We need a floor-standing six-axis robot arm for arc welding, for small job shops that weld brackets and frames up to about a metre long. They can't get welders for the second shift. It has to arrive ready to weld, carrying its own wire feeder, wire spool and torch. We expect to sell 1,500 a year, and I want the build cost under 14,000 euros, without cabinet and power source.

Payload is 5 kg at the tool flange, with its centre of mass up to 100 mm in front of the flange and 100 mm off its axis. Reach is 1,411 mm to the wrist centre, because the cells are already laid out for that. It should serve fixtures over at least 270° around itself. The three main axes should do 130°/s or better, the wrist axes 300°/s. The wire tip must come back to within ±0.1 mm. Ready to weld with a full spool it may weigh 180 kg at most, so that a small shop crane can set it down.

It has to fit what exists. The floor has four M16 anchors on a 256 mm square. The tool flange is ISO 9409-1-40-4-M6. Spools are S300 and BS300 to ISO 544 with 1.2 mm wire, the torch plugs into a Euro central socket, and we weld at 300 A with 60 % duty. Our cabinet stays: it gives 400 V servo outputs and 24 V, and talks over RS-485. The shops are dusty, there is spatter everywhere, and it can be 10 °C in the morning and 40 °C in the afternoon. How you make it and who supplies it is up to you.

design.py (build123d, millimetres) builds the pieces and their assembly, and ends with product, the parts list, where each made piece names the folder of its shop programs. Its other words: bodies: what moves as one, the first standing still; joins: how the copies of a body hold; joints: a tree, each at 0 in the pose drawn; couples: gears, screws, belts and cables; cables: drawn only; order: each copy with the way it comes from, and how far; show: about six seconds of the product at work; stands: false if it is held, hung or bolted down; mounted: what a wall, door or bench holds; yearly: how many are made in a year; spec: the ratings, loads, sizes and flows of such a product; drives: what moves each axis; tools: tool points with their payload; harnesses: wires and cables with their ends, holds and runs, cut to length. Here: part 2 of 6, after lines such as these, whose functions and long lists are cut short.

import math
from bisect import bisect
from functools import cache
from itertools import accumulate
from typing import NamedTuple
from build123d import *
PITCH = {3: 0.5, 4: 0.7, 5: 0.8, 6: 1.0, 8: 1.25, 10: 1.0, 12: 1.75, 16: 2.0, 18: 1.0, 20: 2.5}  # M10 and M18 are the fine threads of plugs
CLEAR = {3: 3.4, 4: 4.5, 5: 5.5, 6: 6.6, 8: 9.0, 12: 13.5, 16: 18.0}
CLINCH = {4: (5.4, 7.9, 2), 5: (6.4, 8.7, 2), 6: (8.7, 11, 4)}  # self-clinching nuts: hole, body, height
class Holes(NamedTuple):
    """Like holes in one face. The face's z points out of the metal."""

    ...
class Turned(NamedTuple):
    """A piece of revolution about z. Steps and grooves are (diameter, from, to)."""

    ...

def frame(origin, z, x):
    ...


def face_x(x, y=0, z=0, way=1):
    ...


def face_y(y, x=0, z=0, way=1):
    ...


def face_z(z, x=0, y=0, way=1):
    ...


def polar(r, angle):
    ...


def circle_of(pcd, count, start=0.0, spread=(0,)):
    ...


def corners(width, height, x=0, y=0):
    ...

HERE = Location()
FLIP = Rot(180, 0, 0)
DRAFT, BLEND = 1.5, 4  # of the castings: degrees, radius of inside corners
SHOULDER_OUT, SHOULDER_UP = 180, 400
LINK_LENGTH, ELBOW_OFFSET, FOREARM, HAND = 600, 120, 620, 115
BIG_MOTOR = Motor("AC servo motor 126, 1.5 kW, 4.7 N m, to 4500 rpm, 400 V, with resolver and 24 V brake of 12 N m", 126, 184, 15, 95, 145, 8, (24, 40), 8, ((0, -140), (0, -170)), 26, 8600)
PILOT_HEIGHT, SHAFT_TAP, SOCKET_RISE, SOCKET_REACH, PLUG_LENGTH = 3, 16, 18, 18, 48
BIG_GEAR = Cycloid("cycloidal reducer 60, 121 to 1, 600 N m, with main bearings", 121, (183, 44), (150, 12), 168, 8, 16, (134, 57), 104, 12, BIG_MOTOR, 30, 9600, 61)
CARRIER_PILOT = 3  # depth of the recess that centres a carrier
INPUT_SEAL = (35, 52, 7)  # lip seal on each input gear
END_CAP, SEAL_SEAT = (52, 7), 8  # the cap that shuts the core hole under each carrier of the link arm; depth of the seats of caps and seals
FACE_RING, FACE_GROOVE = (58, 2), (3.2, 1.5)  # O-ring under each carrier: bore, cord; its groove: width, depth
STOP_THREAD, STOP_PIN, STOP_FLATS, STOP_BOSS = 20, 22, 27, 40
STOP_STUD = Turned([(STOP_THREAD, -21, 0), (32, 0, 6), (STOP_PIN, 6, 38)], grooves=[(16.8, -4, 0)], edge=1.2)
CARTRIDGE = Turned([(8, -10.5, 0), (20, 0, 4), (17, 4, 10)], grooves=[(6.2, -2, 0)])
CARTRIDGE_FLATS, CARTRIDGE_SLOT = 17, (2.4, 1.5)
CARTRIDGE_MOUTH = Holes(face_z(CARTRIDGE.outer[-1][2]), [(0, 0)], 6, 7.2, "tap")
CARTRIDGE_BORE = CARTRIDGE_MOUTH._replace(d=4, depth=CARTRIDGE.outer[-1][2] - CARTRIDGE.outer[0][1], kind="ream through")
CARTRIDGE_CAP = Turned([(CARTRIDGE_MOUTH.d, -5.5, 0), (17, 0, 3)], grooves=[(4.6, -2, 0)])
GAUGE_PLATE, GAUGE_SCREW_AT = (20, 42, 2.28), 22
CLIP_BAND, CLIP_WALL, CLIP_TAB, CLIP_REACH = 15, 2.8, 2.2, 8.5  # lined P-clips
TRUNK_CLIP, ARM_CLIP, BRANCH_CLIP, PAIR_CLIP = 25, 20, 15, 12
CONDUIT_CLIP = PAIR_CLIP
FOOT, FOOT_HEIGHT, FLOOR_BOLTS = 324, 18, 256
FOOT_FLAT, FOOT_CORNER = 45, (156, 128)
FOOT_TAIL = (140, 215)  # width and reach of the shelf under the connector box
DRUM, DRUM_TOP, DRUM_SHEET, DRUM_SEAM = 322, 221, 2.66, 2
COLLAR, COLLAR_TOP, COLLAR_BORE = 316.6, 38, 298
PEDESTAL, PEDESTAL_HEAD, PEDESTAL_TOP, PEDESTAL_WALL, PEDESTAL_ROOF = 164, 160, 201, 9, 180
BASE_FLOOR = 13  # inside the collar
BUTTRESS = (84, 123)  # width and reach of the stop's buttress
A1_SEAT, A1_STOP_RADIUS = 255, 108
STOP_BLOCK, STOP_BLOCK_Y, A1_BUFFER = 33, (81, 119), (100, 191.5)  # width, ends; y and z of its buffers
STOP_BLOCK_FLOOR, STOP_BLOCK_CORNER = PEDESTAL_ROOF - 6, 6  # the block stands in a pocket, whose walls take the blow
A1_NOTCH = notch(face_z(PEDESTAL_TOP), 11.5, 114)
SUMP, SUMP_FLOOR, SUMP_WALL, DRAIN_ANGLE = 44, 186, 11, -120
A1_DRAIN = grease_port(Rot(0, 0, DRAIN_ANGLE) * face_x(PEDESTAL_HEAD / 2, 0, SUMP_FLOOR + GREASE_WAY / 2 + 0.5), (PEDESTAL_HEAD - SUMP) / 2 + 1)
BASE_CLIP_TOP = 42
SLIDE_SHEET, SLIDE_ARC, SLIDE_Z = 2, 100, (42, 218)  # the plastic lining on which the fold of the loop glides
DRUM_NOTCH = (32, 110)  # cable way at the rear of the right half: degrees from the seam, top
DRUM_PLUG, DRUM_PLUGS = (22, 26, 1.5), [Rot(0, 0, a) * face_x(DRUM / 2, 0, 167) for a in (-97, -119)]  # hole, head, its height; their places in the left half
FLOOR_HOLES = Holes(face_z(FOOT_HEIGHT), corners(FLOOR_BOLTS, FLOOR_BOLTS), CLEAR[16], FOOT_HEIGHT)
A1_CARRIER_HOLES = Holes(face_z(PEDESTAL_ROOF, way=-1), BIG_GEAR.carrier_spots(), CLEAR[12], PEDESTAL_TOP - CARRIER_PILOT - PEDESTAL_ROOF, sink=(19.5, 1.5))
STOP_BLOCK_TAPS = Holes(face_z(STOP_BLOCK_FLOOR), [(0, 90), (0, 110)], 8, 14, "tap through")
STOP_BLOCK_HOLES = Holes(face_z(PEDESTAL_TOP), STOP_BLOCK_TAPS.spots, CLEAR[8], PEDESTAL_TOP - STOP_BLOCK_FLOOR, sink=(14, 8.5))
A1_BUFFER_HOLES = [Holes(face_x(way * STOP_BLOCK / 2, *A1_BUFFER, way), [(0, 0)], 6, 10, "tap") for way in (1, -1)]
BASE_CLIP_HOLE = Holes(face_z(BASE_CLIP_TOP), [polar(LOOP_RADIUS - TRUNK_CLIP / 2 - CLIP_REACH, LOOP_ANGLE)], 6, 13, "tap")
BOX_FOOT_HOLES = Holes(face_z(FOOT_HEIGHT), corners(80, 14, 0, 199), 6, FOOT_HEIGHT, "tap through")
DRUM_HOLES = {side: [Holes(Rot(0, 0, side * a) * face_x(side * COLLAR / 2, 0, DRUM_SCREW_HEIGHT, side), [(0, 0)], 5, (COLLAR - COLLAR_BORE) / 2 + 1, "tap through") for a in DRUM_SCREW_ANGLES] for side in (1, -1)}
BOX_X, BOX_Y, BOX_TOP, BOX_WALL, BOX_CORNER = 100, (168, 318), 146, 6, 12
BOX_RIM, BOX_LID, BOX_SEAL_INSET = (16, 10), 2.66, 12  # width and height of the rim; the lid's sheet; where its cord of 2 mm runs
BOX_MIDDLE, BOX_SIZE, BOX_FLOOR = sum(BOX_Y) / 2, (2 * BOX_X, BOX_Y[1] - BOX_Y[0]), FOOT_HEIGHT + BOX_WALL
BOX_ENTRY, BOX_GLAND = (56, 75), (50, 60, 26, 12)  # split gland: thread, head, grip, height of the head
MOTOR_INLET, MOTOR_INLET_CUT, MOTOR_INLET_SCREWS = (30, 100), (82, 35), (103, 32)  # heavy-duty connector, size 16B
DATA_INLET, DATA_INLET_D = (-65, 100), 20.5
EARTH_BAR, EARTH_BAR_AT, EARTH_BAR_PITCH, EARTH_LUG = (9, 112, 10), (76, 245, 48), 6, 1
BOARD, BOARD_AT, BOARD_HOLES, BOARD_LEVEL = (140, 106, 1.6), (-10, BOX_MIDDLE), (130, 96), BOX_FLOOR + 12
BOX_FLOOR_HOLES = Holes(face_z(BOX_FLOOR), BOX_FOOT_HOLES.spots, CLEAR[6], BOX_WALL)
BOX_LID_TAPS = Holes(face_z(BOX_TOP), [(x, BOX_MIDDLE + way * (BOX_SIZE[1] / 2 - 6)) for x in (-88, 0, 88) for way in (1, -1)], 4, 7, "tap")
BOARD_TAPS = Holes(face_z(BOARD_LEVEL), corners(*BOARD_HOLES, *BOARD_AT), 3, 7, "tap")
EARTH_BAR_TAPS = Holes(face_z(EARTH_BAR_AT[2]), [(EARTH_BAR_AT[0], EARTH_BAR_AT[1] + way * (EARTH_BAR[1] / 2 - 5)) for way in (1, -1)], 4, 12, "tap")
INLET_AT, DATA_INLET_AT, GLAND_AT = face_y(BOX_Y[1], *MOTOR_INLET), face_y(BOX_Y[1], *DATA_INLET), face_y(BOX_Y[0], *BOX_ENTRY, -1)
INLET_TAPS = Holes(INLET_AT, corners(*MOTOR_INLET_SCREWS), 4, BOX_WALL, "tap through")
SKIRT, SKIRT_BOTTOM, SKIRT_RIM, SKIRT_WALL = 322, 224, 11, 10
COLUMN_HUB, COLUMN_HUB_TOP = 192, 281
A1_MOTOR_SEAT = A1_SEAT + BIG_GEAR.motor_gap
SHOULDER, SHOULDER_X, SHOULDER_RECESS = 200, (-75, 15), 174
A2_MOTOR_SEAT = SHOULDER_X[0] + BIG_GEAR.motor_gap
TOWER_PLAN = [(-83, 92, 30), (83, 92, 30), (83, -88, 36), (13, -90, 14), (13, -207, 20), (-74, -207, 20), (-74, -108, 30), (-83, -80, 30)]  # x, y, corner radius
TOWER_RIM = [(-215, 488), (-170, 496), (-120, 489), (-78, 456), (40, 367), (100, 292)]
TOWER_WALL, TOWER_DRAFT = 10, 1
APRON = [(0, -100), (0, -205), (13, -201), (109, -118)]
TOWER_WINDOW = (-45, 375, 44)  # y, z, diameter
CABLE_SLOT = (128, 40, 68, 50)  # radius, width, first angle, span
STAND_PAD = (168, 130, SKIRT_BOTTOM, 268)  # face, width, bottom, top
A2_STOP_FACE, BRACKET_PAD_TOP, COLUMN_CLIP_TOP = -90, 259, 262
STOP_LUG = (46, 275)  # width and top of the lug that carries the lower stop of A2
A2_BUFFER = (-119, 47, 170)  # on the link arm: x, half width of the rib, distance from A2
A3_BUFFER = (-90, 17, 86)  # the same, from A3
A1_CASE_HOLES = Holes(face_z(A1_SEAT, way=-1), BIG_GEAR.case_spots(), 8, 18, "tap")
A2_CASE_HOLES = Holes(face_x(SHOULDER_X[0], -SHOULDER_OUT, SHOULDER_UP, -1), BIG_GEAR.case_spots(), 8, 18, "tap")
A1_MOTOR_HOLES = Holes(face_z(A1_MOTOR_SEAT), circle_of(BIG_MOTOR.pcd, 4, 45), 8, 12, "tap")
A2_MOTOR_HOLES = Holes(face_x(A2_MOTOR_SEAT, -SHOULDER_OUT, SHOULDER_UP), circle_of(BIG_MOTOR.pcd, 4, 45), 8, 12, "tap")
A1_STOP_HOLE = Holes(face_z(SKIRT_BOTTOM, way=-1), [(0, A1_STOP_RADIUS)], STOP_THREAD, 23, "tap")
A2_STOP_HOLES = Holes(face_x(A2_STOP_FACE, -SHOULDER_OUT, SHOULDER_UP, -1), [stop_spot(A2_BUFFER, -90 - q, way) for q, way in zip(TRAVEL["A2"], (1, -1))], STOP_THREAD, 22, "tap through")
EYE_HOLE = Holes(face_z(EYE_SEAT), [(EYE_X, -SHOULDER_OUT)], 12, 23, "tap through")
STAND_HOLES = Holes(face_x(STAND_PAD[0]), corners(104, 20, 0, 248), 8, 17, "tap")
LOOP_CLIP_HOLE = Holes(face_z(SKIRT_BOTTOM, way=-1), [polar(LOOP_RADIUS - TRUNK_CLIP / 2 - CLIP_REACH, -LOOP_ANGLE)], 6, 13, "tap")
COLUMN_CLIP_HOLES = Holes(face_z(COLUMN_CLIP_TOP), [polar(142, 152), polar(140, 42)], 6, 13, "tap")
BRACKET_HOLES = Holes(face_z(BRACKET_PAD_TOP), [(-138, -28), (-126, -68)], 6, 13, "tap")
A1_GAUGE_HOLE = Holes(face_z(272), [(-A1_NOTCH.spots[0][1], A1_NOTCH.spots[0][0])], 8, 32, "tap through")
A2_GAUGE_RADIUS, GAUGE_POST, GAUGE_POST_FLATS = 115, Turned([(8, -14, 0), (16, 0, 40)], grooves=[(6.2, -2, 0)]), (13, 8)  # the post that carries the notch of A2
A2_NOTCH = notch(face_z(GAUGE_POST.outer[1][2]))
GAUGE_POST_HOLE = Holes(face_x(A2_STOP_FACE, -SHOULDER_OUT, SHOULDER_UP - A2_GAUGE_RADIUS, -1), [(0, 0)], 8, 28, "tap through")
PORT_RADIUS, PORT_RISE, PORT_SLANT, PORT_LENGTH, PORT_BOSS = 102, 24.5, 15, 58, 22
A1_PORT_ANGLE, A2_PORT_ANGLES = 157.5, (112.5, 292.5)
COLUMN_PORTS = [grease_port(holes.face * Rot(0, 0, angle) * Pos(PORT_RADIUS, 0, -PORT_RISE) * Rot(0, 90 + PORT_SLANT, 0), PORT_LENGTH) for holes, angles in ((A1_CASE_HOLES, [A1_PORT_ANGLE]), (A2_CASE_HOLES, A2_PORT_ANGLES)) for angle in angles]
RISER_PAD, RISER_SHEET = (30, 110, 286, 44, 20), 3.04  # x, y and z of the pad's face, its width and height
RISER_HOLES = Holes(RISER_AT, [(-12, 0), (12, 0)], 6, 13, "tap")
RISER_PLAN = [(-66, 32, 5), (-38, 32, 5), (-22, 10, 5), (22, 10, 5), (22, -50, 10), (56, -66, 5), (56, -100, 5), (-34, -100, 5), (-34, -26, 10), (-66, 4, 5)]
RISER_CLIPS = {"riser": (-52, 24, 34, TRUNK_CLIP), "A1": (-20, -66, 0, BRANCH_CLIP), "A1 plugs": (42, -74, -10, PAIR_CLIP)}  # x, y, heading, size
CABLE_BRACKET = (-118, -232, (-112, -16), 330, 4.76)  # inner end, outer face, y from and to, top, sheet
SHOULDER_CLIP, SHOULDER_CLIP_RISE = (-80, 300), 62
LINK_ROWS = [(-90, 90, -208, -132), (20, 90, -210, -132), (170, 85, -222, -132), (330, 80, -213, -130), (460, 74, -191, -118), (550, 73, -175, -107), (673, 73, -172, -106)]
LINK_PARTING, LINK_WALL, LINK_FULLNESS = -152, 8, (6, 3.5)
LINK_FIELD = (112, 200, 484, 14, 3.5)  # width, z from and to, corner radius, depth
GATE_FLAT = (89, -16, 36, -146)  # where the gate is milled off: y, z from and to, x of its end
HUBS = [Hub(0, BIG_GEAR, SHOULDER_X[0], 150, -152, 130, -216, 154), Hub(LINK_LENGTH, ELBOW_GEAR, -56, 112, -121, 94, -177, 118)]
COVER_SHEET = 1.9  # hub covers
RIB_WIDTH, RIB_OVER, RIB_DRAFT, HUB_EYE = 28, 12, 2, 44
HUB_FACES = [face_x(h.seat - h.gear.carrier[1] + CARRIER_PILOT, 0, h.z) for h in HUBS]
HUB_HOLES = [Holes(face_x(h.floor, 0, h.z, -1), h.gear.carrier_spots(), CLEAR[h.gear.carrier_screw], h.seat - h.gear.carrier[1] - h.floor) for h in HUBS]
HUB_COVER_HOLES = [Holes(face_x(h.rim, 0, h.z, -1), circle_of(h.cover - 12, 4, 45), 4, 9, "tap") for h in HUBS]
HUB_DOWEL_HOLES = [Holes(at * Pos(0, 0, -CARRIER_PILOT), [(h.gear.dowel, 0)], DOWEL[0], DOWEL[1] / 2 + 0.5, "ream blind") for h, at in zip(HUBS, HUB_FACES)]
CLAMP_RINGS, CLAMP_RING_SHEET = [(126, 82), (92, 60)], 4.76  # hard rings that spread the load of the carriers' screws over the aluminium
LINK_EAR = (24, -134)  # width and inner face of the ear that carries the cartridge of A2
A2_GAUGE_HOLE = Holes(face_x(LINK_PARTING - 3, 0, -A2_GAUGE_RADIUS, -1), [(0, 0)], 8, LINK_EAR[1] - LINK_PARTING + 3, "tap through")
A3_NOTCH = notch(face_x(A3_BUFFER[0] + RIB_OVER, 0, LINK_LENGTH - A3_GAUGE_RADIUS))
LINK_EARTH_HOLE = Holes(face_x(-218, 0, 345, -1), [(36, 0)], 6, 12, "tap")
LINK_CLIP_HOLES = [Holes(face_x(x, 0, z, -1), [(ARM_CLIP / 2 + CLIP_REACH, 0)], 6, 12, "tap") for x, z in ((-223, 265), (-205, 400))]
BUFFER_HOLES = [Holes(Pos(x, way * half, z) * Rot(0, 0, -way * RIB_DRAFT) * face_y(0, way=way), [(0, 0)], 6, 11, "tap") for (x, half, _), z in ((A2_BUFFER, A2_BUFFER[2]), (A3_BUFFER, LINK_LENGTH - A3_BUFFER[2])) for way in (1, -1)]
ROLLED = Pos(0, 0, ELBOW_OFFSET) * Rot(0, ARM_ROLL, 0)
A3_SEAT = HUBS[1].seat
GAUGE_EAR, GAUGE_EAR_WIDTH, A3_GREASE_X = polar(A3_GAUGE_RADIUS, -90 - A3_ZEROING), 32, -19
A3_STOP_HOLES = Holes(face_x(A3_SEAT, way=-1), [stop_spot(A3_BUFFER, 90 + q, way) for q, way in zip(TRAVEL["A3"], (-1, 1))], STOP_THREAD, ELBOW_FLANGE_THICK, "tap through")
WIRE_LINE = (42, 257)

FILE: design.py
HOSE_GLAND, CONDUIT_GLAND = (71, 238), (26, WIRE_LINE[1] - 8)
# The Euro socket is carried at two places: its flange is screwed to the front, and its stem is clamped, on a flat, in the outlet block of the wire drive.
# A pull of 100 N on the bend guard then bends the stem with 50 MPa, and leaves the front only a force in its plane, which two screws take to the plate.
EURO_SOCKET, EURO_FLANGE, EURO_SCREWS, EURO_LUGS = Turned([(16, -118, -22), (42, -22, 0), (40, 0, 20)], [(4, -118, 20)]), (72, 5), corners(58, 58), 15
OUTLET_Y, OUTLET_WIDTH, OUTLET_TOP, OUTLET_FOOT = (-78, -58), 28, 274, (65, -68)
OUTLET_SCREW = Holes(face_z(OUTLET_TOP), [(WIRE_LINE[0], sum(OUTLET_Y) / 2)], 6, OUTLET_TOP - WIRE_LINE[1] - EURO_SOCKET.outer[0][0] / 2 + 1, "tap through")
FRONT_TIES = [(x, -160) for x in (-55, 82)]
WIRE_DRIVE_Y, WIRE_DRIVE_FEET, VALVE_AT = 10, [*corners(24, 100, 2, 10), OUTLET_FOOT], (-20, 115)

# ---------------------------------------------------------------- spool stand, in the column's frame
STAND_SHEET, STAND_WIDTH, STAND_BOTTOM, STAND_TOP, STAND_SHELF, STAND_FLANGE = 4.76, 240, 222, 768, 296, 30
SPOOL, SPOOL_X, SPOOL_HEIGHT, SPOOL_RECESS, SPOOL_TUBE = 280, (190, 292), 492, (132, 22), 62
SPOOL_RIBS, SPOOL_RIB = 36, (2.5, 1.5)  # on the outer flange: width, height
# The hub takes the spools S300 and BS300 of ISO 544: their bore, least and most width, and the hole for the drive pin with its distance from the axis.
SPOOL_BORE, SPOOL_WIDTHS, SPOOL_DRIVE = 50.5, (100, 103), (10, 44.5)
HUB_THREAD, HUB_PIN, SPOOL_NUT = (50, 3), (9.5, 12), 16
COIL, WIRE = 266, 1.2
HUB_SPOTS = circle_of(64, 3, 90)
SHELF_GLAND = (205, -10)
SHELF_SEAT, SHELF_SCREWS = (232, 65), [(193, SHELF_GLAND[1] + way * 35) for way in (1, -1)]  # x and y where the flange under the shelf ends
HOSE_GUIDE, HOSE_GUIDE_AT, HOSE_GUIDE_FEET = (48, 80, 76), (149, 575), [(0, -47), (0, 47)]  # behind the stand: bore, mouth, length; x, z
HOSE_TAB, CONDUIT_CLIP_AT, CONDUIT_TURN = (26, 116), (212, 100), 15  # the guide's tab; the conduit's clip under the shelf

# ---------------------------------------------------------------- bought parts that sit in a panel: its outer face is z = 0, a nut holds them from behind
M23_SOCKET = 20, Turned([(20, -20, 0), (28, 0, 4), (23, 4, 22)])
FITTINGS = {
    "Gas coupling": (12, Turned([(8, -26, -12), (12, -12, 0), (18, 0, 6), (13, 6, 20), (16, 20, 24), (11, 24, 32)], [(5, -26, 32)])),
    "Sensor socket": (12, Turned([(12, -16, 0), (20, 0, 3), (15, 3, 12)])),
    "Inching button": (12, Turned([(12, -20, 0), (16, 0, 3), (10, 3, 8)])),
    "Wire inlet": (12, Turned([(8, -125, -12), (12, -12, 0), (20, 0, 6), (15, 6, 26)], [(3, -125, 26)])),
    "Control socket": M23_SOCKET,
    "Feeder socket": M23_SOCKET,
    "Current socket": (20, Turned([(10, -30, -16), (20, -16, 0), (32, 0, 12)], [(0, -30, -8), (13, -8, 12)])),
    "Conduit gland": (20, Turned([(20, -10, 0), (26, 0, 5), (23, 5, 20)], [(CONDUIT_CLIP, -10, 20)], edge=1)),
    "Hose gland": (32, Turned([(32, -14, 0), (44, 0, 8), (38, 8, 26)], [(24, -14, 26)], edge=1)),
}
# The strain relief is screwed on the hose elbow, inside the plate's wall. Its insert has a hole for each of the three leads, and is drawn with one for the bundle
STRAIN_RELIEF, RELIEF_FLATS, RELIEF_NUTS = Turned([(36, -42, 0)], [(22, -42, -22), (26, -22, -13), (32, -13, 0)], edge=1), 40, ((-13, 0), (-34, -18))
BOOT = Turned([(58, 5, 30)], [(40, 5, 20), (8, 20, 30)], edge=1.5)
BOOT_TAPER, TORCH_CABLE = (62, 42, 150), 32
GUARD_BEND, GUARD_RIBS, GUARD_RIB = (170, 36), 11, (38, 5)  # radius and angle of the bend guard; its ribs: diameter, width
HOSE, HOSE_BEND, HOSE_RIBS, HOSE_RIB_PITCH, HOSE_SWING, HOSE_PACKAGE = 40, 42, 13, 9, 14, 35
FEED_ROLL, FEED_ROLL_SPAN, FEED_PINION, FEED_GROOVE = 30, 48, 20, 1.05  # the driven rolls have a groove of 90 degrees, so deep


# ================================================================ shapes that many pieces use
def outline(points, at=HERE):
    """A face through points (x, y) or (x, y, corner radius)."""
    clockwise = sum(a[0] * b[1] - a[1] * b[0] for a, b in zip(points, [*points[1:], points[0]])) < 0
    face = Face(Wire.make_polygon([(p[0], p[1], 0) for p in points[:: -1 if clockwise else 1]]))
    for x, y, *radius in points:
        if radius and radius[0]:
            face = face.fillet_2d(radius[0], [min(face.vertices(), key=lambda v: math.hypot(v.X - x, v.Y - y))])
    return (face if face.normal_at().Z > 0 else -face).moved(at)


def half_section(points):
    """A face through points (radius, z), to revolve about z."""
    return outline(points, Plane.XZ.location)


def prism(points, z0, z1, at=HERE, taper=0.0):
    """An outline from z0 to z1 of a frame; it narrows toward z1 by the taper."""
    face, way = outline(points), (0, 0, z1 - z0)
    return (Solid.extrude_taper(face, way, taper) if taper else Solid.extrude(face, way)).moved(at * Pos(0, 0, z0))


def oblong(width, height, radius=0, x=0, y=0):
    return [(*p, radius) for p in corners(width, height, x, y)]


def slot(x0, x1, d, z0, z1, at=HERE, d1=None):
    """A round-ended bar between two centres on x; d across at z0, d1 at z1."""

    def end(r, z):
        return Wire([Edge.make_line((x0, -r, z), (x1, -r, z)), Edge.make_three_point_arc((x1, -r, z), (x1 + r, 0, z), (x1, r, z)), Edge.make_line((x1, r, z), (x0, r, z)), Edge.make_three_point_arc((x0, r, z), (x0 - r, 0, z), (x0, -r, z))])

    return (Solid.make_loft([end(d / 2, z0), end(d1 / 2, z1)], ruled=True) if d1 else Solid.extrude(Face(end(d / 2, z0)), (0, 0, z1 - z0))).moved(at)


def rod(d, z0, z1, at=HERE):
    return Solid.make_cylinder(d / 2, abs(z1 - z0), Plane(origin=(0, 0, min(z0, z1)))).moved(at)


def spun(points, at=HERE):
    return Solid.revolve(half_section(points), 360, Axis.Z).moved(at)


def tube(bore, d, z0, z1, at=HERE):
    return spun([(bore / 2, z0), (d / 2, z0), (d / 2, z1), (bore / 2, z1)], at)


def cone(d0, d1, z0, z1, at=HERE):
    return spun([(0, z0), (d0 / 2, z0), (d1 / 2, z1), (0, z1)], at)


def block(x0, x1, y0, y1, z0, z1, at=HERE):
    return Solid.make_box(abs(x1 - x0), abs(y1 - y0), abs(z1 - z0), Plane(origin=(min(x0, x1), min(y0, y1), min(z0, z1)))).moved(at)


def bosses(holes, d, back, stock, draft=3):
    """A cast boss under each hole."""
    slope = 2 * math.tan(math.radians(draft))
    return [cone(d + slope * back, d - slope * stock, -back, stock, at) for at in holes.places()]


def seat(d, depth, at, lead=0.6):
    """The room of a round seat under a face, with its lead-in."""
    return spun([(0, 0.5), (d / 2 + lead + 0.5, 0.5), (d / 2, -lead), (d / 2, -depth), (0, -depth)], at)


def drilled(*patterns):
    """The rooms of holes. A blind one ends in its tap drill, with the point of 140 degrees."""
    rooms = []
    for h in patterns:
        r, (wide, deep) = h.d / 2, h.sink
        mouth = [(wide / 2, 0), (wide / 2, -deep), (r, -deep)] if deep else [(wide / 2, 0), (r, r - wide / 2)] if wide else [(r, 0)]
        if h.kind in ("tap", "ream"):
            core = r - (PITCH[h.d] / 2 if h.kind == "tap" else 0.25 if h.d > 13 else 0.1)
            end = [(r, -h.depth), (core, -h.depth), (core, -h.core_depth()), (0, -h.core_depth() - core * math.tan(math.radians(20)))]
        else:
            end = [(r, -h.depth), (0, -h.depth - ("blind" in h.kind) * r * math.tan(math.radians(20)))]
        room = spun([(0, 0), *mouth, *end])
        rooms += [room.moved(at) for at in h.places()]
    return rooms


def contour(steps, edge, side=1):
    """Points (radius, z) along turned steps, with their outer edges broken. side -1: a bore."""
    points = []
    for k, (d, z0, z1) in enumerate(steps):
        for z, way, other in ((z0, 1, k - 1), (z1, -1, k + 1)):
            rise = side * (d - steps[other][0]) / 2 if 0 <= other < len(steps) else 10
            c = round(min(edge, 0.4 * rise, 0.4 * (z1 - z0)), 1) if rise > 0 and d else 0
            points += [(d / 2 - side * c, z), (d / 2, z + way * c)][::way] if c else [(d / 2, z)]
    return points


def turned(piece):
    """The half section of a turned piece."""
    inner = contour(piece.inner or [(0, piece.outer[0][1], piece.outer[-1][2])], piece.edge, -1)
    face = half_section(contour(piece.outer, piece.edge) + inner[::-1])
    for d, z0, z1 in piece.grooves:
        face = (face - half_section([(d / 2, z0), (d, z0), (d, z1), (d / 2, z1)])).faces()[0]
    return face


def bent(points, sheet, z0, z1, at, radius=None):
    """Sheet bent through square corners; the inside radius is one thickness unless given. The points follow one of its faces, the metal lies to their left."""
    middle = (radius or sheet) + sheet / 2
    ways = [(Vector(*b) - Vector(*a)).normalized() for a, b in zip(points, points[1:])]
    lefts = [Vector(-w.Y, w.X) * sheet for w in ways]
    near, far = [], []
    for k, p in enumerate(points):
        before, after = max(k - 1, 0), min(k, len(ways) - 1)
        turn = round(ways[before].cross(ways[after]).Z)
        q = Vector(*p) + (lefts[before] + lefts[after] if turn else lefts[after])
        near.append((*p, abs(turn) * (middle + turn * sheet / 2)))
        far.append((q.X, q.Y, abs(turn) * (middle - turn * sheet / 2)))
    return prism(near + far[::-1], z0, z1, at)


ALONG_X = face_x(0)  # outlines in y, z
ALONG_Y = face_y(0, way=-1)  # outlines in x, z; heights count along -y


def section(x, y0, y1, z0, z1, n, mid, slope, side):
    """The outline across X at x: y0 to y1 wide at height mid, z0 to z1 high. n: 2 an ellipse, 3 full, 6 nearly square; (above, below) if they differ. Both halves lean in from mid by slope, the draft."""
    y, half, edges = (y0 + y1) / 2, (y1 - y0) / 2, []
    for high, power in zip((z1 - mid, z0 - mid), n if isinstance(n, tuple) else (n, n)):
        if abs(high) < 1e-6:
            edges.append(Edge.make_line((x, y1, mid), (x, y0, mid)))
            continue
        lean = min(slope * abs(high), 0.6 * half)
        turns = [k * math.pi / 400 for k in range(401)]
        rise = [abs(math.sin(t)) ** (2 / power) if 0 < k < 400 else 0 for k, t in enumerate(turns)]
        fine = [Vector(x, y + (half - lean * r) * math.copysign(abs(math.cos(t)) ** (2 / power), math.cos(t)), mid + high * r) for t, r in zip(turns, rise)]
        run = [0, *accumulate((b - a).length for a, b in zip(fine, fine[1:]))]
        spots = [(bisect(run, s := run[-1] * k / 12) - 1, s) for k in range(1, 12)]
        points = [fine[0], *(fine[i] + (fine[i + 1] - fine[i]) * ((s - run[i]) / (run[i + 1] - run[i])) for i, s in spots), fine[-1]]
        ways = [Vector(0, -lean, way * high).normalized() * (run[-1] / 12) for way in (1, -1)]
        edges.append(Edge.make_spline(points, ways, parameters=list(range(13)), scale=False))
    return Wire([edges[side < 0], Edge.make_line((x, y0, mid), (x, y1, mid))] if side else edges)


def rounded(s, depth, how):
    """Rows that close the end s over depth: a "dome", a barrel about "y" or "z" (which narrows at its tip, for draft), or "flat" with an edge of that radius."""
    x, y0, y1, z0, z1, n, mid = s
    y, out = (y0 + y1) / 2, []
    for f in (0.12, 0.2, 0.3, 0.4, 0.5, 0.6, 0.7, 0.8, 0.87, 0.93, 0.97, 0.99, 1):
        fy, fz = {"dome": (f, f), "y": (1, f), "z": (f, 1 - (1 - f) ** 4 * 1.3), "flat": (1, 1)}[how]
        edge = abs(depth) * (1 - f) * (how == "flat")
        out.append((x + depth * (1 - math.sqrt(1 - f * f)), y + (y0 - y) * fy + edge, y + (y1 - y) * fy - edge, mid + (z0 - mid) * fz + edge, mid + (z1 - mid) * fz - edge, n, mid))
    return out


def even(rows):
    """Rows at even steps, on curves that pass through the given ones and never overshoot them: a loft through uneven sections bulges."""
    flat = [(*r[:5], *(r[5] if isinstance(r[5], tuple) else (r[5], r[5])), r[6]) for r in rows]
    steps = [math.hypot(b[0] - a[0], max(abs(v - u) for u, v in zip(a[1:5], b[1:5]))) for a, b in zip(flat, flat[1:])]
    rates = [[(v - u) / h for u, v in zip(a, b)] for a, b, h in zip(flat, flat[1:], steps)]
    slopes = [rates[0], *([2 * p * q / (p + q) if p * q > 0 else 0 for p, q in zip(a, b)] for a, b in zip(rates, rates[1:])), rates[-1]]
    out, count = [], min(max(round(sum(steps) / 15), 20), 40)
    for i in range(count):
        s, k = i * sum(steps) / (count - 1), 0
        while k < len(steps) - 1 and s > steps[k]:
            s, k = s - steps[k], k + 1
        t, h = s / steps[k], steps[k]
        r = [(1 + 2 * t) * (1 - t) ** 2 * a + t * (1 - t) ** 2 * h * p + t * t * (3 - 2 * t) * b + t * t * (t - 1) * h * q for a, b, p, q in zip(flat[k], flat[k + 1], slopes[k], slopes[k + 1])]
        out.append((*r[:5], (r[5], r[6]), r[7]))
    return out


def laid(rows, wall, start, end, past):
    rows = [(*r[:5], r[5] if len(r) > 5 else 2.5, r[6] if len(r) > 6 else (r[3] + r[4]) / 2) for r in rows]
    if wall:
        slope = lambda k, i: (rows[min(k + 1, len(rows) - 1)][i] - rows[max(k - 1, 0)][i]) / (rows[min(k + 1, len(rows) - 1)][0] - rows[max(k - 1, 0)][0])
        rows = [(r[0], *(r[i] + wall * math.hypot(1, slope(k, i)) * (1 if i % 2 else -1) for i in range(1, 5)), *r[5:]) for k, r in enumerate(rows)]
    for way, how in ((1, start), (-1, end)):
        first, rest = (rows[0], rows[1:]) if way > 0 else (rows[-1], rows[-2::-1])
        first = (first[0] + way * (wall if how else -past * bool(wall)), *first[1:])
        rows = ((rounded(first, way * max(how[0] - wall, 1), how[1]) if how else [first]) + rest)[::way]
    return even(rows)


def body(rows, wall=0.0, start=None, end=None, side=0, past=1.0, draft=1.5, at=Plane.XY):
    """A smooth solid along X through rows (x, y0, y1, z0, z1, n, mid); n and mid may be left off; mid = z0 (a flat bottom) is for solid bodies with square or dome ends only.
    start, end: (depth, "dome", "y", "z" or "flat") closes that end inside the first or last x, round or with an edge radius, and the next row lies further in than depth; None cuts it square and leaves it open.
    With wall: the room inside, which runs past an open end. side: 1 or -1 gives only what lies above or below mid; a room then reaches 1 past it, so that a half shell is the one less the other. at: where X, Y and Z lie."""
    rows = [(*r[:6], r[6] - side * bool(wall)) for r in laid(rows, wall, start, end, past)]
    near = [(rows[max(k - 1, 0)], rows[min(k + 1, len(rows) - 1)]) for k in range(len(rows))]
    steep = [min(math.hypot(1, max(abs(b[1] - a[1]), abs(b[2] - a[2])) / (b[0] - a[0])), 4) for a, b in near]
    return Solid.make_loft([at * section(*r, math.tan(math.radians(draft)) * s, side) for r, s in zip(rows, steep)])


# ================================================================ base
def base_casting(stock=0.0):
    """The outer body and the hollow of the base as cast, with stock on the faces that are machined."""
    quarter = [(FOOT / 2, FOOT_FLAT, 60), (*FOOT_CORNER, 14), (*FOOT_CORNER[::-1], 14), (FOOT_FLAT, FOOT / 2, 60)]
    tail = [(FOOT_TAIL[0] / 2, FOOT / 2 - 3, 10), (FOOT_TAIL[0] / 2, FOOT_TAIL[1], 8)]
    side = [(x, -y, r) for x, y, r in quarter[::-1]] + quarter[:-1] + tail
    lean = 2 * math.tan(math.radians(2))
    with BuildPart() as outer:
        foot = prism(side + [(-x, y, r) for x, y, r in side[::-1]], -3, FOOT_HEIGHT + 3, taper=DRAFT)
        add(foot & block(-300, 300, -300, 300, -stock, FOOT_HEIGHT + stock))
        add(cone(COLLAR + 1.6 * stock, COLLAR + 1.1 * stock, FOOT_HEIGHT - 1, COLLAR_TOP + stock))
        add(spun([(0, BASE_FLOOR), (COLLAR_BORE / 2 - 1, BASE_FLOOR, 5), (COLLAR_BORE / 2 + 0.5, COLLAR_TOP + 10), (0, COLLAR_TOP + 10)]), mode=Mode.SUBTRACT)
        add(spun([(0, 5), (PEDESTAL / 2 + 18, 5), (PEDESTAL / 2 + 18, BASE_FLOOR - 0.5), (PEDESTAL / 2 + 6.5, BASE_FLOOR, 8), (PEDESTAL / 2, PEDESTAL_TOP + stock), (0, PEDESTAL_TOP + stock)]))
        add(prism(oblong(BUTTRESS[0] + 9, 90, 24, 0, BUTTRESS[1] - 40.5), 5, PEDESTAL_ROOF + stock, taper=DRAFT))
        fillet(outer.edges(Select.NEW).filter_by_position(Axis.Z, 0, PEDESTAL_ROOF - 10), BLEND)
        add(bosses(BASE_CLIP_HOLE, 22, BASE_CLIP_TOP - 5, stock))
        fillet(outer.edges(Select.NEW), BLEND)
        add(cone(SUMP, SUMP + 2, SUMP_FLOOR, PEDESTAL_TOP + 6), mode=Mode.SUBTRACT)
    with BuildPart() as room:
        inside = PEDESTAL - 2 * PEDESTAL_WALL
        add(spun([(0, -4), ((inside + lean * PEDESTAL_ROOF) / 2, -4), (inside / 2, PEDESTAL_ROOF, 6), (SUMP / 2 + SUMP_WALL + 2, PEDESTAL_ROOF, 3), (SUMP / 2 + SUMP_WALL - 3, SUMP_FLOOR - SUMP_WALL, 3), (0, SUMP_FLOOR - SUMP_WALL)]))
        add(prism(oblong(BUTTRESS[0] - 9, 72, 15, 0, BUTTRESS[1] - 40.5), -4, PEDESTAL_ROOF - 20, taper=DRAFT))
    return outer.part, room.part


def carrier_seat(gear, at):
    """The rooms under a face that takes a reducer's carrier: its recess and the groove of the O-ring."""
    floor, middle = at * Pos(0, 0, -CARRIER_PILOT), sum(FACE_RING)
    return [seat(gear.carrier[0], CARRIER_PILOT, at), tube(middle - FACE_GROOVE[0], middle + FACE_GROOVE[0], -FACE_GROOVE[1], 0.5, floor)]


def stop_block_plan(inset=0.0):
    return oblong(STOP_BLOCK - 2 * inset, STOP_BLOCK_Y[1] - STOP_BLOCK_Y[0] - 2 * inset, STOP_BLOCK_CORNER - inset, 0, sum(STOP_BLOCK_Y) / 2)


def make_base():
    outer, room = base_casting()
    with BuildPart() as base:
        add(outer)
        add(room, mode=Mode.SUBTRACT)
        add([*carrier_seat(BIG_GEAR, face_z(PEDESTAL_TOP)), tube(PEDESTAL_HEAD, COLLAR, PEDESTAL_ROOF, PEDESTAL_TOP + 1), prism(stop_block_plan(-0.01), STOP_BLOCK_FLOOR, PEDESTAL_ROOF + 1)], mode=Mode.SUBTRACT)
        add(drilled(FLOOR_HOLES, A1_CARRIER_HOLES, STOP_BLOCK_TAPS, BASE_CLIP_HOLE, BOX_FOOT_HOLES, *A1_DRAIN, *DRUM_HOLES[1], *DRUM_HOLES[-1]), mode=Mode.SUBTRACT)
    return base.part


def make_stop_block():
    with BuildPart() as stop:
        extrude(outline(stop_block_plan(), face_z(STOP_BLOCK_FLOOR)), amount=PEDESTAL_TOP - STOP_BLOCK_FLOOR, dir=(0, 0, 1))
        add(drilled(STOP_BLOCK_HOLES, A1_NOTCH, *A1_BUFFER_HOLES), mode=Mode.SUBTRACT)
    return stop.part


def spanner_flats(across, z0, z1):
    return [block(way * across / 2, way * across, -across, across, z0, z1) for way in (1, -1)]


def make_stop_stud():
    _, low, high = STOP_STUD.outer[1]
    return shaft(STOP_STUD, *spanner_flats(STOP_FLATS, low - 1, high + 1))


def drum_half(side):
    """Half of the cover round the cable loop, on the +x or the -x side."""
    gap = math.degrees(DRUM_SEAM / DRUM)
    with BuildPart() as half:
        revolve(outline(corners(DRUM_SHEET, DRUM_TOP - FOOT_HEIGHT, (DRUM - DRUM_SHEET) / 2, (DRUM_TOP + FOOT_HEIGHT) / 2), Rot(0, 0, gap - side * 90) * Plane.XZ.location), Axis.Z, 180 - 2 * gap)
        add([rod(CLEAR[5], -5, 5, h.face) for h in DRUM_HOLES[side]], mode=Mode.SUBTRACT)
        if side > 0:
            revolve(outline(corners(100, 2 * DRUM_NOTCH[1], DRUM / 2), Rot(0, 0, 90 - DRUM_NOTCH[0]) * Plane.XZ.location), Axis.Z, DRUM_NOTCH[0], mode=Mode.SUBTRACT)
        else:
            add([rod(DRUM_PLUG[0], -5, 5, at) for at in DRUM_PLUGS], mode=Mode.SUBTRACT)
    return half.part


def make_slide_lining():
    """Lies against the inside of a drum half, centred on +x."""
    low, high = SLIDE_Z
    with BuildPart() as lining:
        revolve(outline(corners(SLIDE_SHEET, high - low, DRUM / 2 - DRUM_SHEET - SLIDE_SHEET / 2, (low + high) / 2), Rot(0, 0, -SLIDE_ARC / 2) * Plane.XZ.location), Axis.Z, SLIDE_ARC)
    return lining.part


def make_right_drum():
    return drum_half(1)


def make_left_drum():
    return drum_half(-1)


def tray(xs, ys, floor, top, lip, sheet, back=0):
    """A floor with two tall ends and two low sides, which lie inside a hood of the width xs. Back: the ends turn in so far along the sides."""
    x0, x1, relief = xs[0] + sheet, xs[1] - sheet, 2.5 * sheet
    ends = bent([(ys[0], top), (ys[0], floor), (ys[1], floor), (ys[1], top)], sheet, x0 + relief, x1 - relief, ALONG_X)
    sides = bent([(x0, floor + lip), (x0, floor), (x1, floor), (x1, floor + lip)], sheet, -ys[0] - back - relief, -ys[1] + back + relief, ALONG_Y)
    returns = [bent([(a, y + way * back), (a, y), (b, y), (b, y + way * back)], sheet, floor + relief, top - sheet, HERE) for a, b, y, way in ((x0, x1, ys[0], 1), (x1, x0, ys[1], -1)) if back]
    return [ends, sides, *returns]


def hood(xs, ys, bottom, top, sheet):
    return bent([(xs[1], bottom), (xs[1], top), (xs[0], top), (xs[0], bottom)], sheet, -ys[0], -ys[1], ALONG_Y)


def punched(d, spots, at, reach=8):
    """Round holes through the sheet that lies in a frame."""
    return [rod(d, -reach, reach, at * Pos(x, y, 0)) for x, y in spots]


def box_plan(inset=0.0, corner=0.0):
    return oblong(BOX_SIZE[0] - 2 * inset, BOX_SIZE[1] - 2 * inset, corner or BOX_CORNER, 0, BOX_MIDDLE)

def box_casting(stock=0.0):
    """It widens toward the rim; front and rear are milled upright."""
    spread = (BOX_TOP - FOOT_HEIGHT) * math.tan(math.radians(1))
    with BuildPart() as outer:
        add(prism(oblong(BOX_SIZE[0] + 2 * spread, BOX_SIZE[1] + 2 * spread + 4, BOX_CORNER + spread, 0, BOX_MIDDLE), BOX_TOP + 2, FOOT_HEIGHT - 2, taper=1))
        add(block(-150, 150, BOX_Y[0] - 4 * stock, BOX_Y[1] + 4 * stock, FOOT_HEIGHT - stock, BOX_TOP + stock), mode=Mode.INTERSECT)
    with BuildPart() as room:
        add(prism(box_plan(BOX_WALL, 6), BOX_FLOOR, BOX_TOP - BOX_RIM[1]))
        fillet(room.faces().sort_by(Axis.Z)[0].edges(), BLEND - 1)
        add(prism(box_plan(BOX_RIM[0], 6), BOX_TOP - BOX_RIM[1] - 1, BOX_TOP + 4))
        add(bosses(BOARD_TAPS, 9, BOARD_LEVEL - BOX_FLOOR + 1, stock) + bosses(EARTH_BAR_TAPS, 11, EARTH_BAR_AT[2] - BOX_FLOOR + 1, stock), mode=Mode.SUBTRACT)
    return outer.part, room.part


def box_seal(width, z0, z1):
    return prism(box_plan(BOX_SEAL_INSET - width / 2, BOX_CORNER + width / 2), z0, z1) - prism(box_plan(BOX_SEAL_INSET + width / 2, BOX_CORNER - width / 2), z0, z1)


def make_connector_box():
    outer, room = box_casting()
    with BuildPart() as box:
        add(outer)
        add(room, mode=Mode.SUBTRACT)
        add(box_seal(FACE_GROOVE[0], BOX_TOP - FACE_GROOVE[1], BOX_TOP + 1), mode=Mode.SUBTRACT)
        add([rod(BOX_GLAND[0] + 0.5, -BOX_WALL - 1, 1, GLAND_AT), rod(DATA_INLET_D, -BOX_WALL - 1, 1, DATA_INLET_AT), prism(oblong(*MOTOR_INLET_CUT, 4.2), -BOX_WALL - 1, 1, INLET_AT)], mode=Mode.SUBTRACT)
        add(drilled(BOX_FLOOR_HOLES, BOX_LID_TAPS, BOARD_TAPS, EARTH_BAR_TAPS, INLET_TAPS), mode=Mode.SUBTRACT)
    return box.part


def make_box_lid():
    with BuildPart() as lid:
        extrude(outline(box_plan(), face_z(BOX_TOP)), amount=BOX_LID, dir=(0, 0, 1))
        add(punched(CLEAR[4], BOX_LID_TAPS.spots, BOX_LID_TAPS.face), mode=Mode.SUBTRACT)
    return lid.part


def make_resolver_board():
    with BuildPart() as board:
        with BuildSketch():
            Rectangle(*BOARD[:2])
            with Locations(*corners(*BOARD_HOLES)):
                Circle(1.6, mode=Mode.SUBTRACT)
        extrude(amount=BOARD[2])
    return board.part


# ================================================================ column
A2_AXIS = face_x(0, -SHOULDER_OUT, SHOULDER_UP)


def inset(points, by):
    """A clockwise outline with corner radii, moved in on all sides."""
    out = []
    for (ax, ay, _), (x, y, r), (bx, by_, _) in zip(points[-1:] + points, points, points[1:] + points[:1]):
        u, v = Vector(x - ax, y - ay).normalized(), Vector(bx - x, by_ - y).normalized()
        shift = (Vector(u.Y, -u.X) + Vector(v.Y, -v.X)) * (by / (1 + u.dot(v)))
        out.append((x + shift.X, y + shift.Y, r + math.copysign(by, u.cross(v).Z)))
    return out


def skirt_top(stock=0.0):
    return [(0, SKIRT_BOTTOM - stock), (SKIRT / 2, SKIRT_BOTTOM - stock), (SKIRT / 2 - 0.4, SKIRT_BOTTOM + SKIRT_RIM, 5), (COLUMN_HUB / 2 + 1, SKIRT_BOTTOM + 46, 8), (COLUMN_HUB / 2, COLUMN_HUB_TOP, 3), (0, COLUMN_HUB_TOP)]


def cable_slot(z0, z1):
    radius, width, first, span = CABLE_SLOT
    with BuildSketch(Plane.XY.offset(z0)) as sketch:
        SlotArc(Edge.make_three_point_arc(polar(radius, first), polar(radius, first + span / 2), polar(radius, first + span)), width)
    return Solid.extrude(sketch.sketch.face(), (0, 0, z1 - z0))


def input_bores(gear, at, stock=0.0):
    """The rooms between a reducer and its motor, in the reducer's frame: pilot, seal seat and motor pilot."""
    if stock:
        return [spun([(0, 8), (gear.pilot[0] / 2 - stock, 8), (gear.pilot[0] / 2 - stock, stock - gear.pilot[1] - 0.5), (INPUT_SEAL[1] / 2 - 4, stock - gear.pilot[1] - 0.5), (INPUT_SEAL[1] / 2 - 4, -gear.motor_gap - 8), (0, -gear.motor_gap - 8)], at)]
    motor = at * Pos(0, 0, -gear.motor_gap) * FLIP
    return [seat(gear.pilot[0], gear.pilot[1] + 0.5, at), rod(INPUT_SEAL[1] - 5, -gear.motor_gap, 0, at), seat(gear.motor.pilot, PILOT_HEIGHT + 0.5, motor), seat(INPUT_SEAL[1], SEAL_SEAT, motor * Pos(0, 0, -PILOT_HEIGHT - 0.5))]


A1_GEAR_AT = face_z(A1_SEAT, way=-1)
A2_GEAR_AT = face_x(SHOULDER_X[0], -SHOULDER_OUT, SHOULDER_UP, -1)
A3_GEAR_AT = face_x(A3_SEAT, way=-1)
GEAR_ROOM_D = BIG_GEAR.case[0] + 5  # machined clearance round the big reducers
MOTOR_PAD = BIG_MOTOR.side + 2


def port_boss():
    """The boss of the port that fills A1. The slant of its face is its draft."""
    level, lean = A1_SEAT + PORT_RISE, math.tan(math.radians(PORT_SLANT))
    plans = [outline([(x, way * (PORT_BOSS / 2 - rise / 30), 0) for x, way in ((PORT_RADIUS - 20, 1), (PORT_RADIUS - 20, -1), (PORT_RADIUS - lean * rise, -1), (PORT_RADIUS - lean * rise, 1))], Rot(0, 0, -A1_PORT_ANGLE) * Pos(0, 0, level + rise)) for rise in (-PORT_RISE, PORT_BOSS / 2)]
    return Solid.make_loft([plan.outer_wire() for plan in plans], ruled=True)


def riser_pad():
    x, y, z, width, height = RISER_PAD
    spread = (z - A1_SEAT) * math.tan(math.radians(DRAFT))
    return prism(oblong(width + 2 * spread, 26, 3, x, y + spread - 13), A1_SEAT, z + height / 2, taper=DRAFT)


def column_casting(stock=0.0):
    rim = Wire([Edge.make_spline([(0, y, z) for y, z in TOWER_RIM]), *Wire.make_polygon([(0, *TOWER_RIM[-1]), (0, TOWER_RIM[-1][0], 600), (0, TOWER_RIM[0][0], 600), (0, *TOWER_RIM[0])], close=False).edges()])
    x0, x1 = SHOULDER_X
    with BuildPart() as outer:
        add(prism(TOWER_PLAN, SKIRT_BOTTOM, 510, taper=TOWER_DRAFT))
        add(Solid.extrude(Face(rim).moved(Pos(-150, 0, 0)), (300, 0, 0)), mode=Mode.SUBTRACT)
        add([spun(skirt_top(stock)), prism(APRON, SKIRT_BOTTOM, SKIRT_BOTTOM + SKIRT_RIM - 2)])
        add(Solid.make_loft([outline(APRON, Pos(0, 0, SKIRT_BOTTOM + SKIRT_RIM - 2)).outer_wire(), outline([(0.55 * x, 0.55 * y) for x, y in APRON], Pos(0, 0, SKIRT_BOTTOM + 44)).outer_wire()], ruled=True))
        add(spun([(0, x0 - stock), (SHOULDER / 2 - 1, x0 - stock), (SHOULDER / 2, x0 + 12, 40), (SHOULDER / 2, x1 - 12, 40), (SHOULDER / 2 - 1, x1, 4), (0, x1)], A2_AXIS))
        add(bosses(COLUMN_CLIP_HOLES, 22, 30, stock) + bosses(BRACKET_HOLES, 24, 26, stock) + bosses(A2_STOP_HOLES, STOP_BOSS, A2_STOP_HOLES.depth, stock) + bosses(GAUGE_POST_HOLE, 22, 22, stock))
        fillet(outer.edges(Select.NEW).filter_by_position(Axis.Z, SKIRT_BOTTOM + SKIRT_RIM, SHOULDER_UP), BLEND)
        add(bosses(EYE_HOLE, 32, 18, stock, 8) + bosses(A1_GAUGE_HOLE, 22, 24, stock) + [port_boss(), riser_pad()])
        _, y, z = A2_STOP_HOLES.places()[1].position
        add(prism([(y - STOP_LUG[0] / 2, z - 21, 20), (y + STOP_LUG[0] / 2, z - 21, 20), (y + STOP_LUG[0] / 2, STOP_LUG[1], 12), (y - 12, STOP_LUG[1], 8)], A2_STOP_FACE + A2_STOP_HOLES.depth, A2_STOP_FACE + 2, ALONG_X))
        face, width, bottom, top = STAND_PAD
        with BuildPart() as pad:
            add(prism(oblong(2 * (face - 96), width + 2, 0, face), bottom, top, taper=DRAFT))
            add(block(face + stock, 300, -100, 100, 200, 300), mode=Mode.SUBTRACT)
    with BuildPart() as well:
        add(prism(inset(TOWER_PLAN, TOWER_WALL), SKIRT_BOTTOM - 4, 510, taper=TOWER_DRAFT))
        add([spun(skirt_top(40)), block(-80, 80, -84, 90, SKIRT_BOTTOM - 10, COLUMN_HUB_TOP - 1), rod(SHOULDER - 1, -150, 150, A2_AXIS)], mode=Mode.SUBTRACT)
        add([prism(oblong(MOTOR_PAD, MOTOR_PAD, 18), COLUMN_HUB_TOP - 2, A1_MOTOR_SEAT + stock), *bosses(EYE_HOLE, 31, 18, 6, 8)], mode=Mode.SUBTRACT)
        add(rod(STOP_BOSS, -A2_STOP_HOLES.depth, 0, A2_STOP_HOLES.places()[0]), mode=Mode.SUBTRACT)
    with BuildPart() as under:
        add(spun([(0, SKIRT_BOTTOM - 4), (SKIRT / 2 - SKIRT_WALL + 2, SKIRT_BOTTOM - 4), (SKIRT / 2 - SKIRT_WALL, SKIRT_BOTTOM + 2, 4), (GEAR_ROOM_D / 2 + 3, A1_SEAT - 3, 3), (0, A1_SEAT - 3)]))
        add(bosses(A1_STOP_HOLE, STOP_BOSS, 32, stock) + bosses(LOOP_CLIP_HOLE, 22, 32, stock), mode=Mode.SUBTRACT)
    with BuildPart() as room:
        add([well.part, under.part, cable_slot(SKIRT_BOTTOM + 1, 275)])
        add(rod(TOWER_WINDOW[2], -90, -60, face_x(0, *TOWER_WINDOW[:2])))
        add(spun([(0, A2_MOTOR_SEAT + 3), (SHOULDER_RECESS / 2 - 1, A2_MOTOR_SEAT + 3, 3), (SHOULDER_RECESS / 2 + 1, x1 + 1), (0, x1 + 1)], A2_AXIS))
        add(input_bores(BIG_GEAR, A1_GEAR_AT, 2.5) + input_bores(BIG_GEAR, A2_GEAR_AT, 2.5))
    return outer.part, room.part


def make_column():
    outer, room = column_casting()
    with BuildPart() as column:
        add(outer)
        add(room, mode=Mode.SUBTRACT)
        add([rod(GEAR_ROOM_D, 0, 40, A1_GEAR_AT), rod(SHOULDER + 4, 0, 20, A2_GEAR_AT), rod(SHOULDER_RECESS - 6, A2_MOTOR_SEAT, A2_MOTOR_SEAT + 10, A2_AXIS)], mode=Mode.SUBTRACT)
        add(input_bores(BIG_GEAR, A1_GEAR_AT) + input_bores(BIG_GEAR, A2_GEAR_AT), mode=Mode.SUBTRACT)
        add(drilled(A1_CASE_HOLES, A2_CASE_HOLES, A1_MOTOR_HOLES, A2_MOTOR_HOLES, A1_STOP_HOLE, A2_STOP_HOLES, EYE_HOLE, STAND_HOLES), mode=Mode.SUBTRACT)
        add(drilled(LOOP_CLIP_HOLE, COLUMN_CLIP_HOLES, BRACKET_HOLES, A1_GAUGE_HOLE, GAUGE_POST_HOLE, RISER_HOLES, *(holes for port in COLUMN_PORTS for holes in port)), mode=Mode.SUBTRACT)
    return column.part


def make_gauge_post():
    top = GAUGE_POST.outer[1][2]
    return shaft(GAUGE_POST, *spanner_flats(GAUGE_POST_FLATS[0], top - GAUGE_POST_FLATS[1], top + 1), *drilled(A2_NOTCH))


def clip_on(face, x, y, heading, d):
    """The place of a P-clip whose loop lies over x, y of a face, with the cable along the heading, and the spot of its screw."""
    reach = polar(d / 2 + CLIP_REACH, heading - 90)
    return face * Pos(x, y, 0) * Rot(0, 0, heading - 90), (x + reach[0], y + reach[1])


SHOULDER_CLIP_FACE = face_x(CABLE_BRACKET[1], way=-1)
SHOULDER_CLIP_AT, SHOULDER_CLIP_SPOT = clip_on(SHOULDER_CLIP_FACE, SHOULDER_CLIP[0], -SHOULDER_CLIP[1], SHOULDER_CLIP_RISE, ARM_CLIP)


def make_cable_bracket():
    inner, outer, (y0, y1), top, sheet = CABLE_BRACKET
    with BuildPart() as bracket:
        add(bent([(outer, top), (outer, BRACKET_PAD_TOP), (inner, BRACKET_PAD_TOP)], sheet, -y1, -y0, ALONG_Y))
        add(prism([(inner + 1, y0 + 30), (inner + 1, y0 - 1), (inner - 60, y0 - 1)], BRACKET_PAD_TOP - 1, top), mode=Mode.SUBTRACT)
        add(punched(CLEAR[6], BRACKET_HOLES.spots, BRACKET_HOLES.face) + punched(CLINCH[6][0], [SHOULDER_CLIP_SPOT], SHOULDER_CLIP_FACE), mode=Mode.SUBTRACT)
    return bracket.part


RISER_CLIPS_AT = {station: clip_on(face_z(RISER_SHEET), *place) for station, place in RISER_CLIPS.items()}


def make_riser_plate():
    with BuildPart() as plate:
        extrude(outline(RISER_PLAN), amount=RISER_SHEET)
        add(punched(CLEAR[6], RISER_HOLES.spots, HERE) + punched(CLINCH[6][0], [spot for _, spot in RISER_CLIPS_AT.values()], HERE), mode=Mode.SUBTRACT)
    return plate.part


# ================================================================ link arm
def link_field(wall=0.0):
    """The shallow field in the inner face, between the two ribs; with a wall, what the hollow gives up for it."""
    width, low, high, radius, depth = LINK_FIELD
    floor = Edge.make_spline([(inner - depth - wall, -width, z) for z, _, _, inner in LINK_ROWS[1:-1]])
    rest = Wire.make_polygon([floor @ 1, floor @ 1 + (40, 0, 0), (floor @ 0) + (60, 0, 0), floor @ 0], close=False)
    return Solid.extrude(Face(Wire([floor, *rest.edges()])), (0, 2 * width, 0)) & prism(oblong(width + 2 * wall, high - low + 2 * wall, radius + wall), LINK_ROWS[-1][3], LINK_PARTING, face_x(0, 0, (low + high) / 2), 3)


def link_casting(stock=0.0):
    rows = [(z, -half, half, outer, inner, LINK_FULLNESS, LINK_PARTING) for z, half, outer, inner in LINK_ROWS]
    shape = dict(start=(LINK_ROWS[0][1], "z"), end=(LINK_ROWS[-1][1], "z"), at=Plane(origin=(0, 0, 0), x_dir=(0, 0, 1), z_dir=(1, 0, 0)))
    with BuildPart() as outer:
        add(body(rows, **shape))
        add(link_field(), mode=Mode.SUBTRACT)
        for hub in HUBS:
            at, face = face_x(0, 0, hub.z), hub.seat - hub.gear.carrier[1] + CARRIER_PILOT
            add([cone(hub.boss + 2, hub.boss - stock / 10, face - 20, face + stock, at), cone(hub.cover + 2 - stock / 15, hub.cover + 4.4, hub.rim - stock, hub.rim + 36, at)])
            fillet(outer.edges(Select.NEW).sort_by(Axis.X)[-1], BLEND - 1.5)
        for (x, half, _), z in ((A2_BUFFER, A2_BUFFER[2]), (A3_BUFFER, LINK_LENGTH - A3_BUFFER[2])):
            spread = 32 * math.tan(math.radians(RIB_DRAFT))
            add(prism(oblong(2 * (half + spread), RIB_WIDTH + 2 * spread, 5), x - 32, x + RIB_OVER, face_x(0, 0, z), RIB_DRAFT))
            fillet(outer.edges(Select.NEW), BLEND - 1)
        add([boss for holes in (*LINK_CLIP_HOLES, LINK_EARTH_HOLE) for boss in bosses(holes, 22, 16, stock)])
        add([slot(-A2_GAUGE_RADIUS, -LINK_ROWS[0][1] + 6, LINK_EAR[0] + 1, LINK_PARTING, x, ALONG_X * Rot(0, 0, 90), LINK_EAR[0]) for x in (LINK_EAR[1], LINK_PARTING - 2)] + bosses(A2_GAUGE_HOLE, 22, 2, stock))
    with BuildPart() as room:
        add(body(rows, LINK_WALL, **shape))
        add(link_field(LINK_WALL), mode=Mode.SUBTRACT)
        for hub in HUBS:
            at = face_x(0, 0, hub.z)
            add([cone(hub.mouth - 2, hub.mouth + 4, hub.floor - stock, hub.floor + 22, at), cone(hub.cover - 2, hub.cover - 4, hub.rim - 2, hub.rim + 16, at)], mode=Mode.SUBTRACT)
            add([rod(hub.mouth, hub.rim - 6, hub.floor - stock, at), rod(HUB_EYE, hub.floor - 6, hub.floor + 30, at)])
        add([boss for holes in (*LINK_CLIP_HOLES, LINK_EARTH_HOLE) for boss in bosses(holes, 18, 20, 0)], mode=Mode.SUBTRACT)
    return outer.part, room.part


def make_link_arm():
    outer, room = link_casting()
    with BuildPart() as link:
        add(outer)
        add(room, mode=Mode.SUBTRACT)
        add([room for hub, at in zip(HUBS, HUB_FACES) for room in (*carrier_seat(hub.gear, at), seat(END_CAP[0], SEAL_SEAT, at * Pos(0, 0, -CARRIER_PILOT)))], mode=Mode.SUBTRACT)
        add(slot(*GATE_FLAT[1:3], 19.05, -GATE_FLAT[3], 230, frame((0, GATE_FLAT[0] + 19.05 / 2, 0), (-1, 0, 0), (0, 0, 1))), mode=Mode.SUBTRACT)
        add(drilled(*HUB_HOLES, *HUB_DOWEL_HOLES, *HUB_COVER_HOLES, *LINK_CLIP_HOLES, *BUFFER_HOLES, LINK_EARTH_HOLE, A2_GAUGE_HOLE, A3_NOTCH), mode=Mode.SUBTRACT)
    return link.part


def hub_cover(k):
    with BuildPart() as cover:
        with BuildSketch():
            Circle(HUBS[k].cover / 2)
            with Locations(*HUB_COVER_HOLES[k].spots):
                Circle(CLEAR[4] / 2, mode=Mode.SUBTRACT)
        extrude(amount=COVER_SHEET)
    return cover.part


def make_shoulder_cover():
    return hub_cover(0)


def make_elbow_cover():
    return hub_cover(1)


def clamp_ring(k):
    with BuildPart() as ring:
        with BuildSketch():
            Circle(CLAMP_RINGS[k][0] / 2)
            Circle(CLAMP_RINGS[k][1] / 2, mode=Mode.SUBTRACT)
            with Locations(*HUB_HOLES[k].spots):
                Circle(HUB_HOLES[k].d / 2, mode=Mode.SUBTRACT)
        extrude(amount=CLAMP_RING_SHEET)
    return ring.part


def make_shoulder_clamp_ring():
    return clamp_ring(0)


def make_elbow_clamp_ring():
    return clamp_ring(1)


def lathe_piece(piece, *holes):
    with BuildPart() as part:
        revolve(turned(piece), Axis.Z)
        if holes:
            add(drilled(*holes), mode=Mode.SUBTRACT)
    return part.part


def make_zeroing_cartridge():
    return shaft(CARTRIDGE, *spanner_flats(CARTRIDGE_FLATS, -1, CARTRIDGE.outer[1][2] + 1), *drilled(CARTRIDGE_MOUTH, CARTRIDGE_BORE))


def make_cartridge_cap():
    with BuildPart() as cap:
        revolve(turned(CARTRIDGE_CAP), Axis.Z)
        with Locations((0, 0, CARTRIDGE_CAP.outer[-1][2])):
            Box(30, CARTRIDGE_SLOT[0], 2 * CARTRIDGE_SLOT[1], mode=Mode.SUBTRACT)
    return cap.part


GAUGE_PLATE_HOLE = Holes(face_z(GAUGE_PLATE[2]), [(0, GAUGE_SCREW_AT)], CLEAR[3], GAUGE_PLATE[2], sink=(6.8, 0))


def make_gauge_plate():
    with BuildPart() as plate:
        with BuildSketch():
            with Locations((0, GAUGE_SCREW_AT / 2)):
                RectangleRounded(*GAUGE_PLATE[:2], 4)
            Circle(4.25, mode=Mode.SUBTRACT)
        extrude(amount=GAUGE_PLATE[2])
        add(drilled(GAUGE_PLATE_HOLE), mode=Mode.SUBTRACT)
    return plate.part


# ================================================================ arm
A4_AXIS = face_y(0, 0, ELBOW_OFFSET)
ROLLED_AXIS = ROLLED * face_y(0)
ELBOW_EARS = [(y, -z, STOP_BOSS) for y, z in A3_STOP_HOLES.spots] + [(*GAUGE_EAR, GAUGE_EAR_WIDTH)]
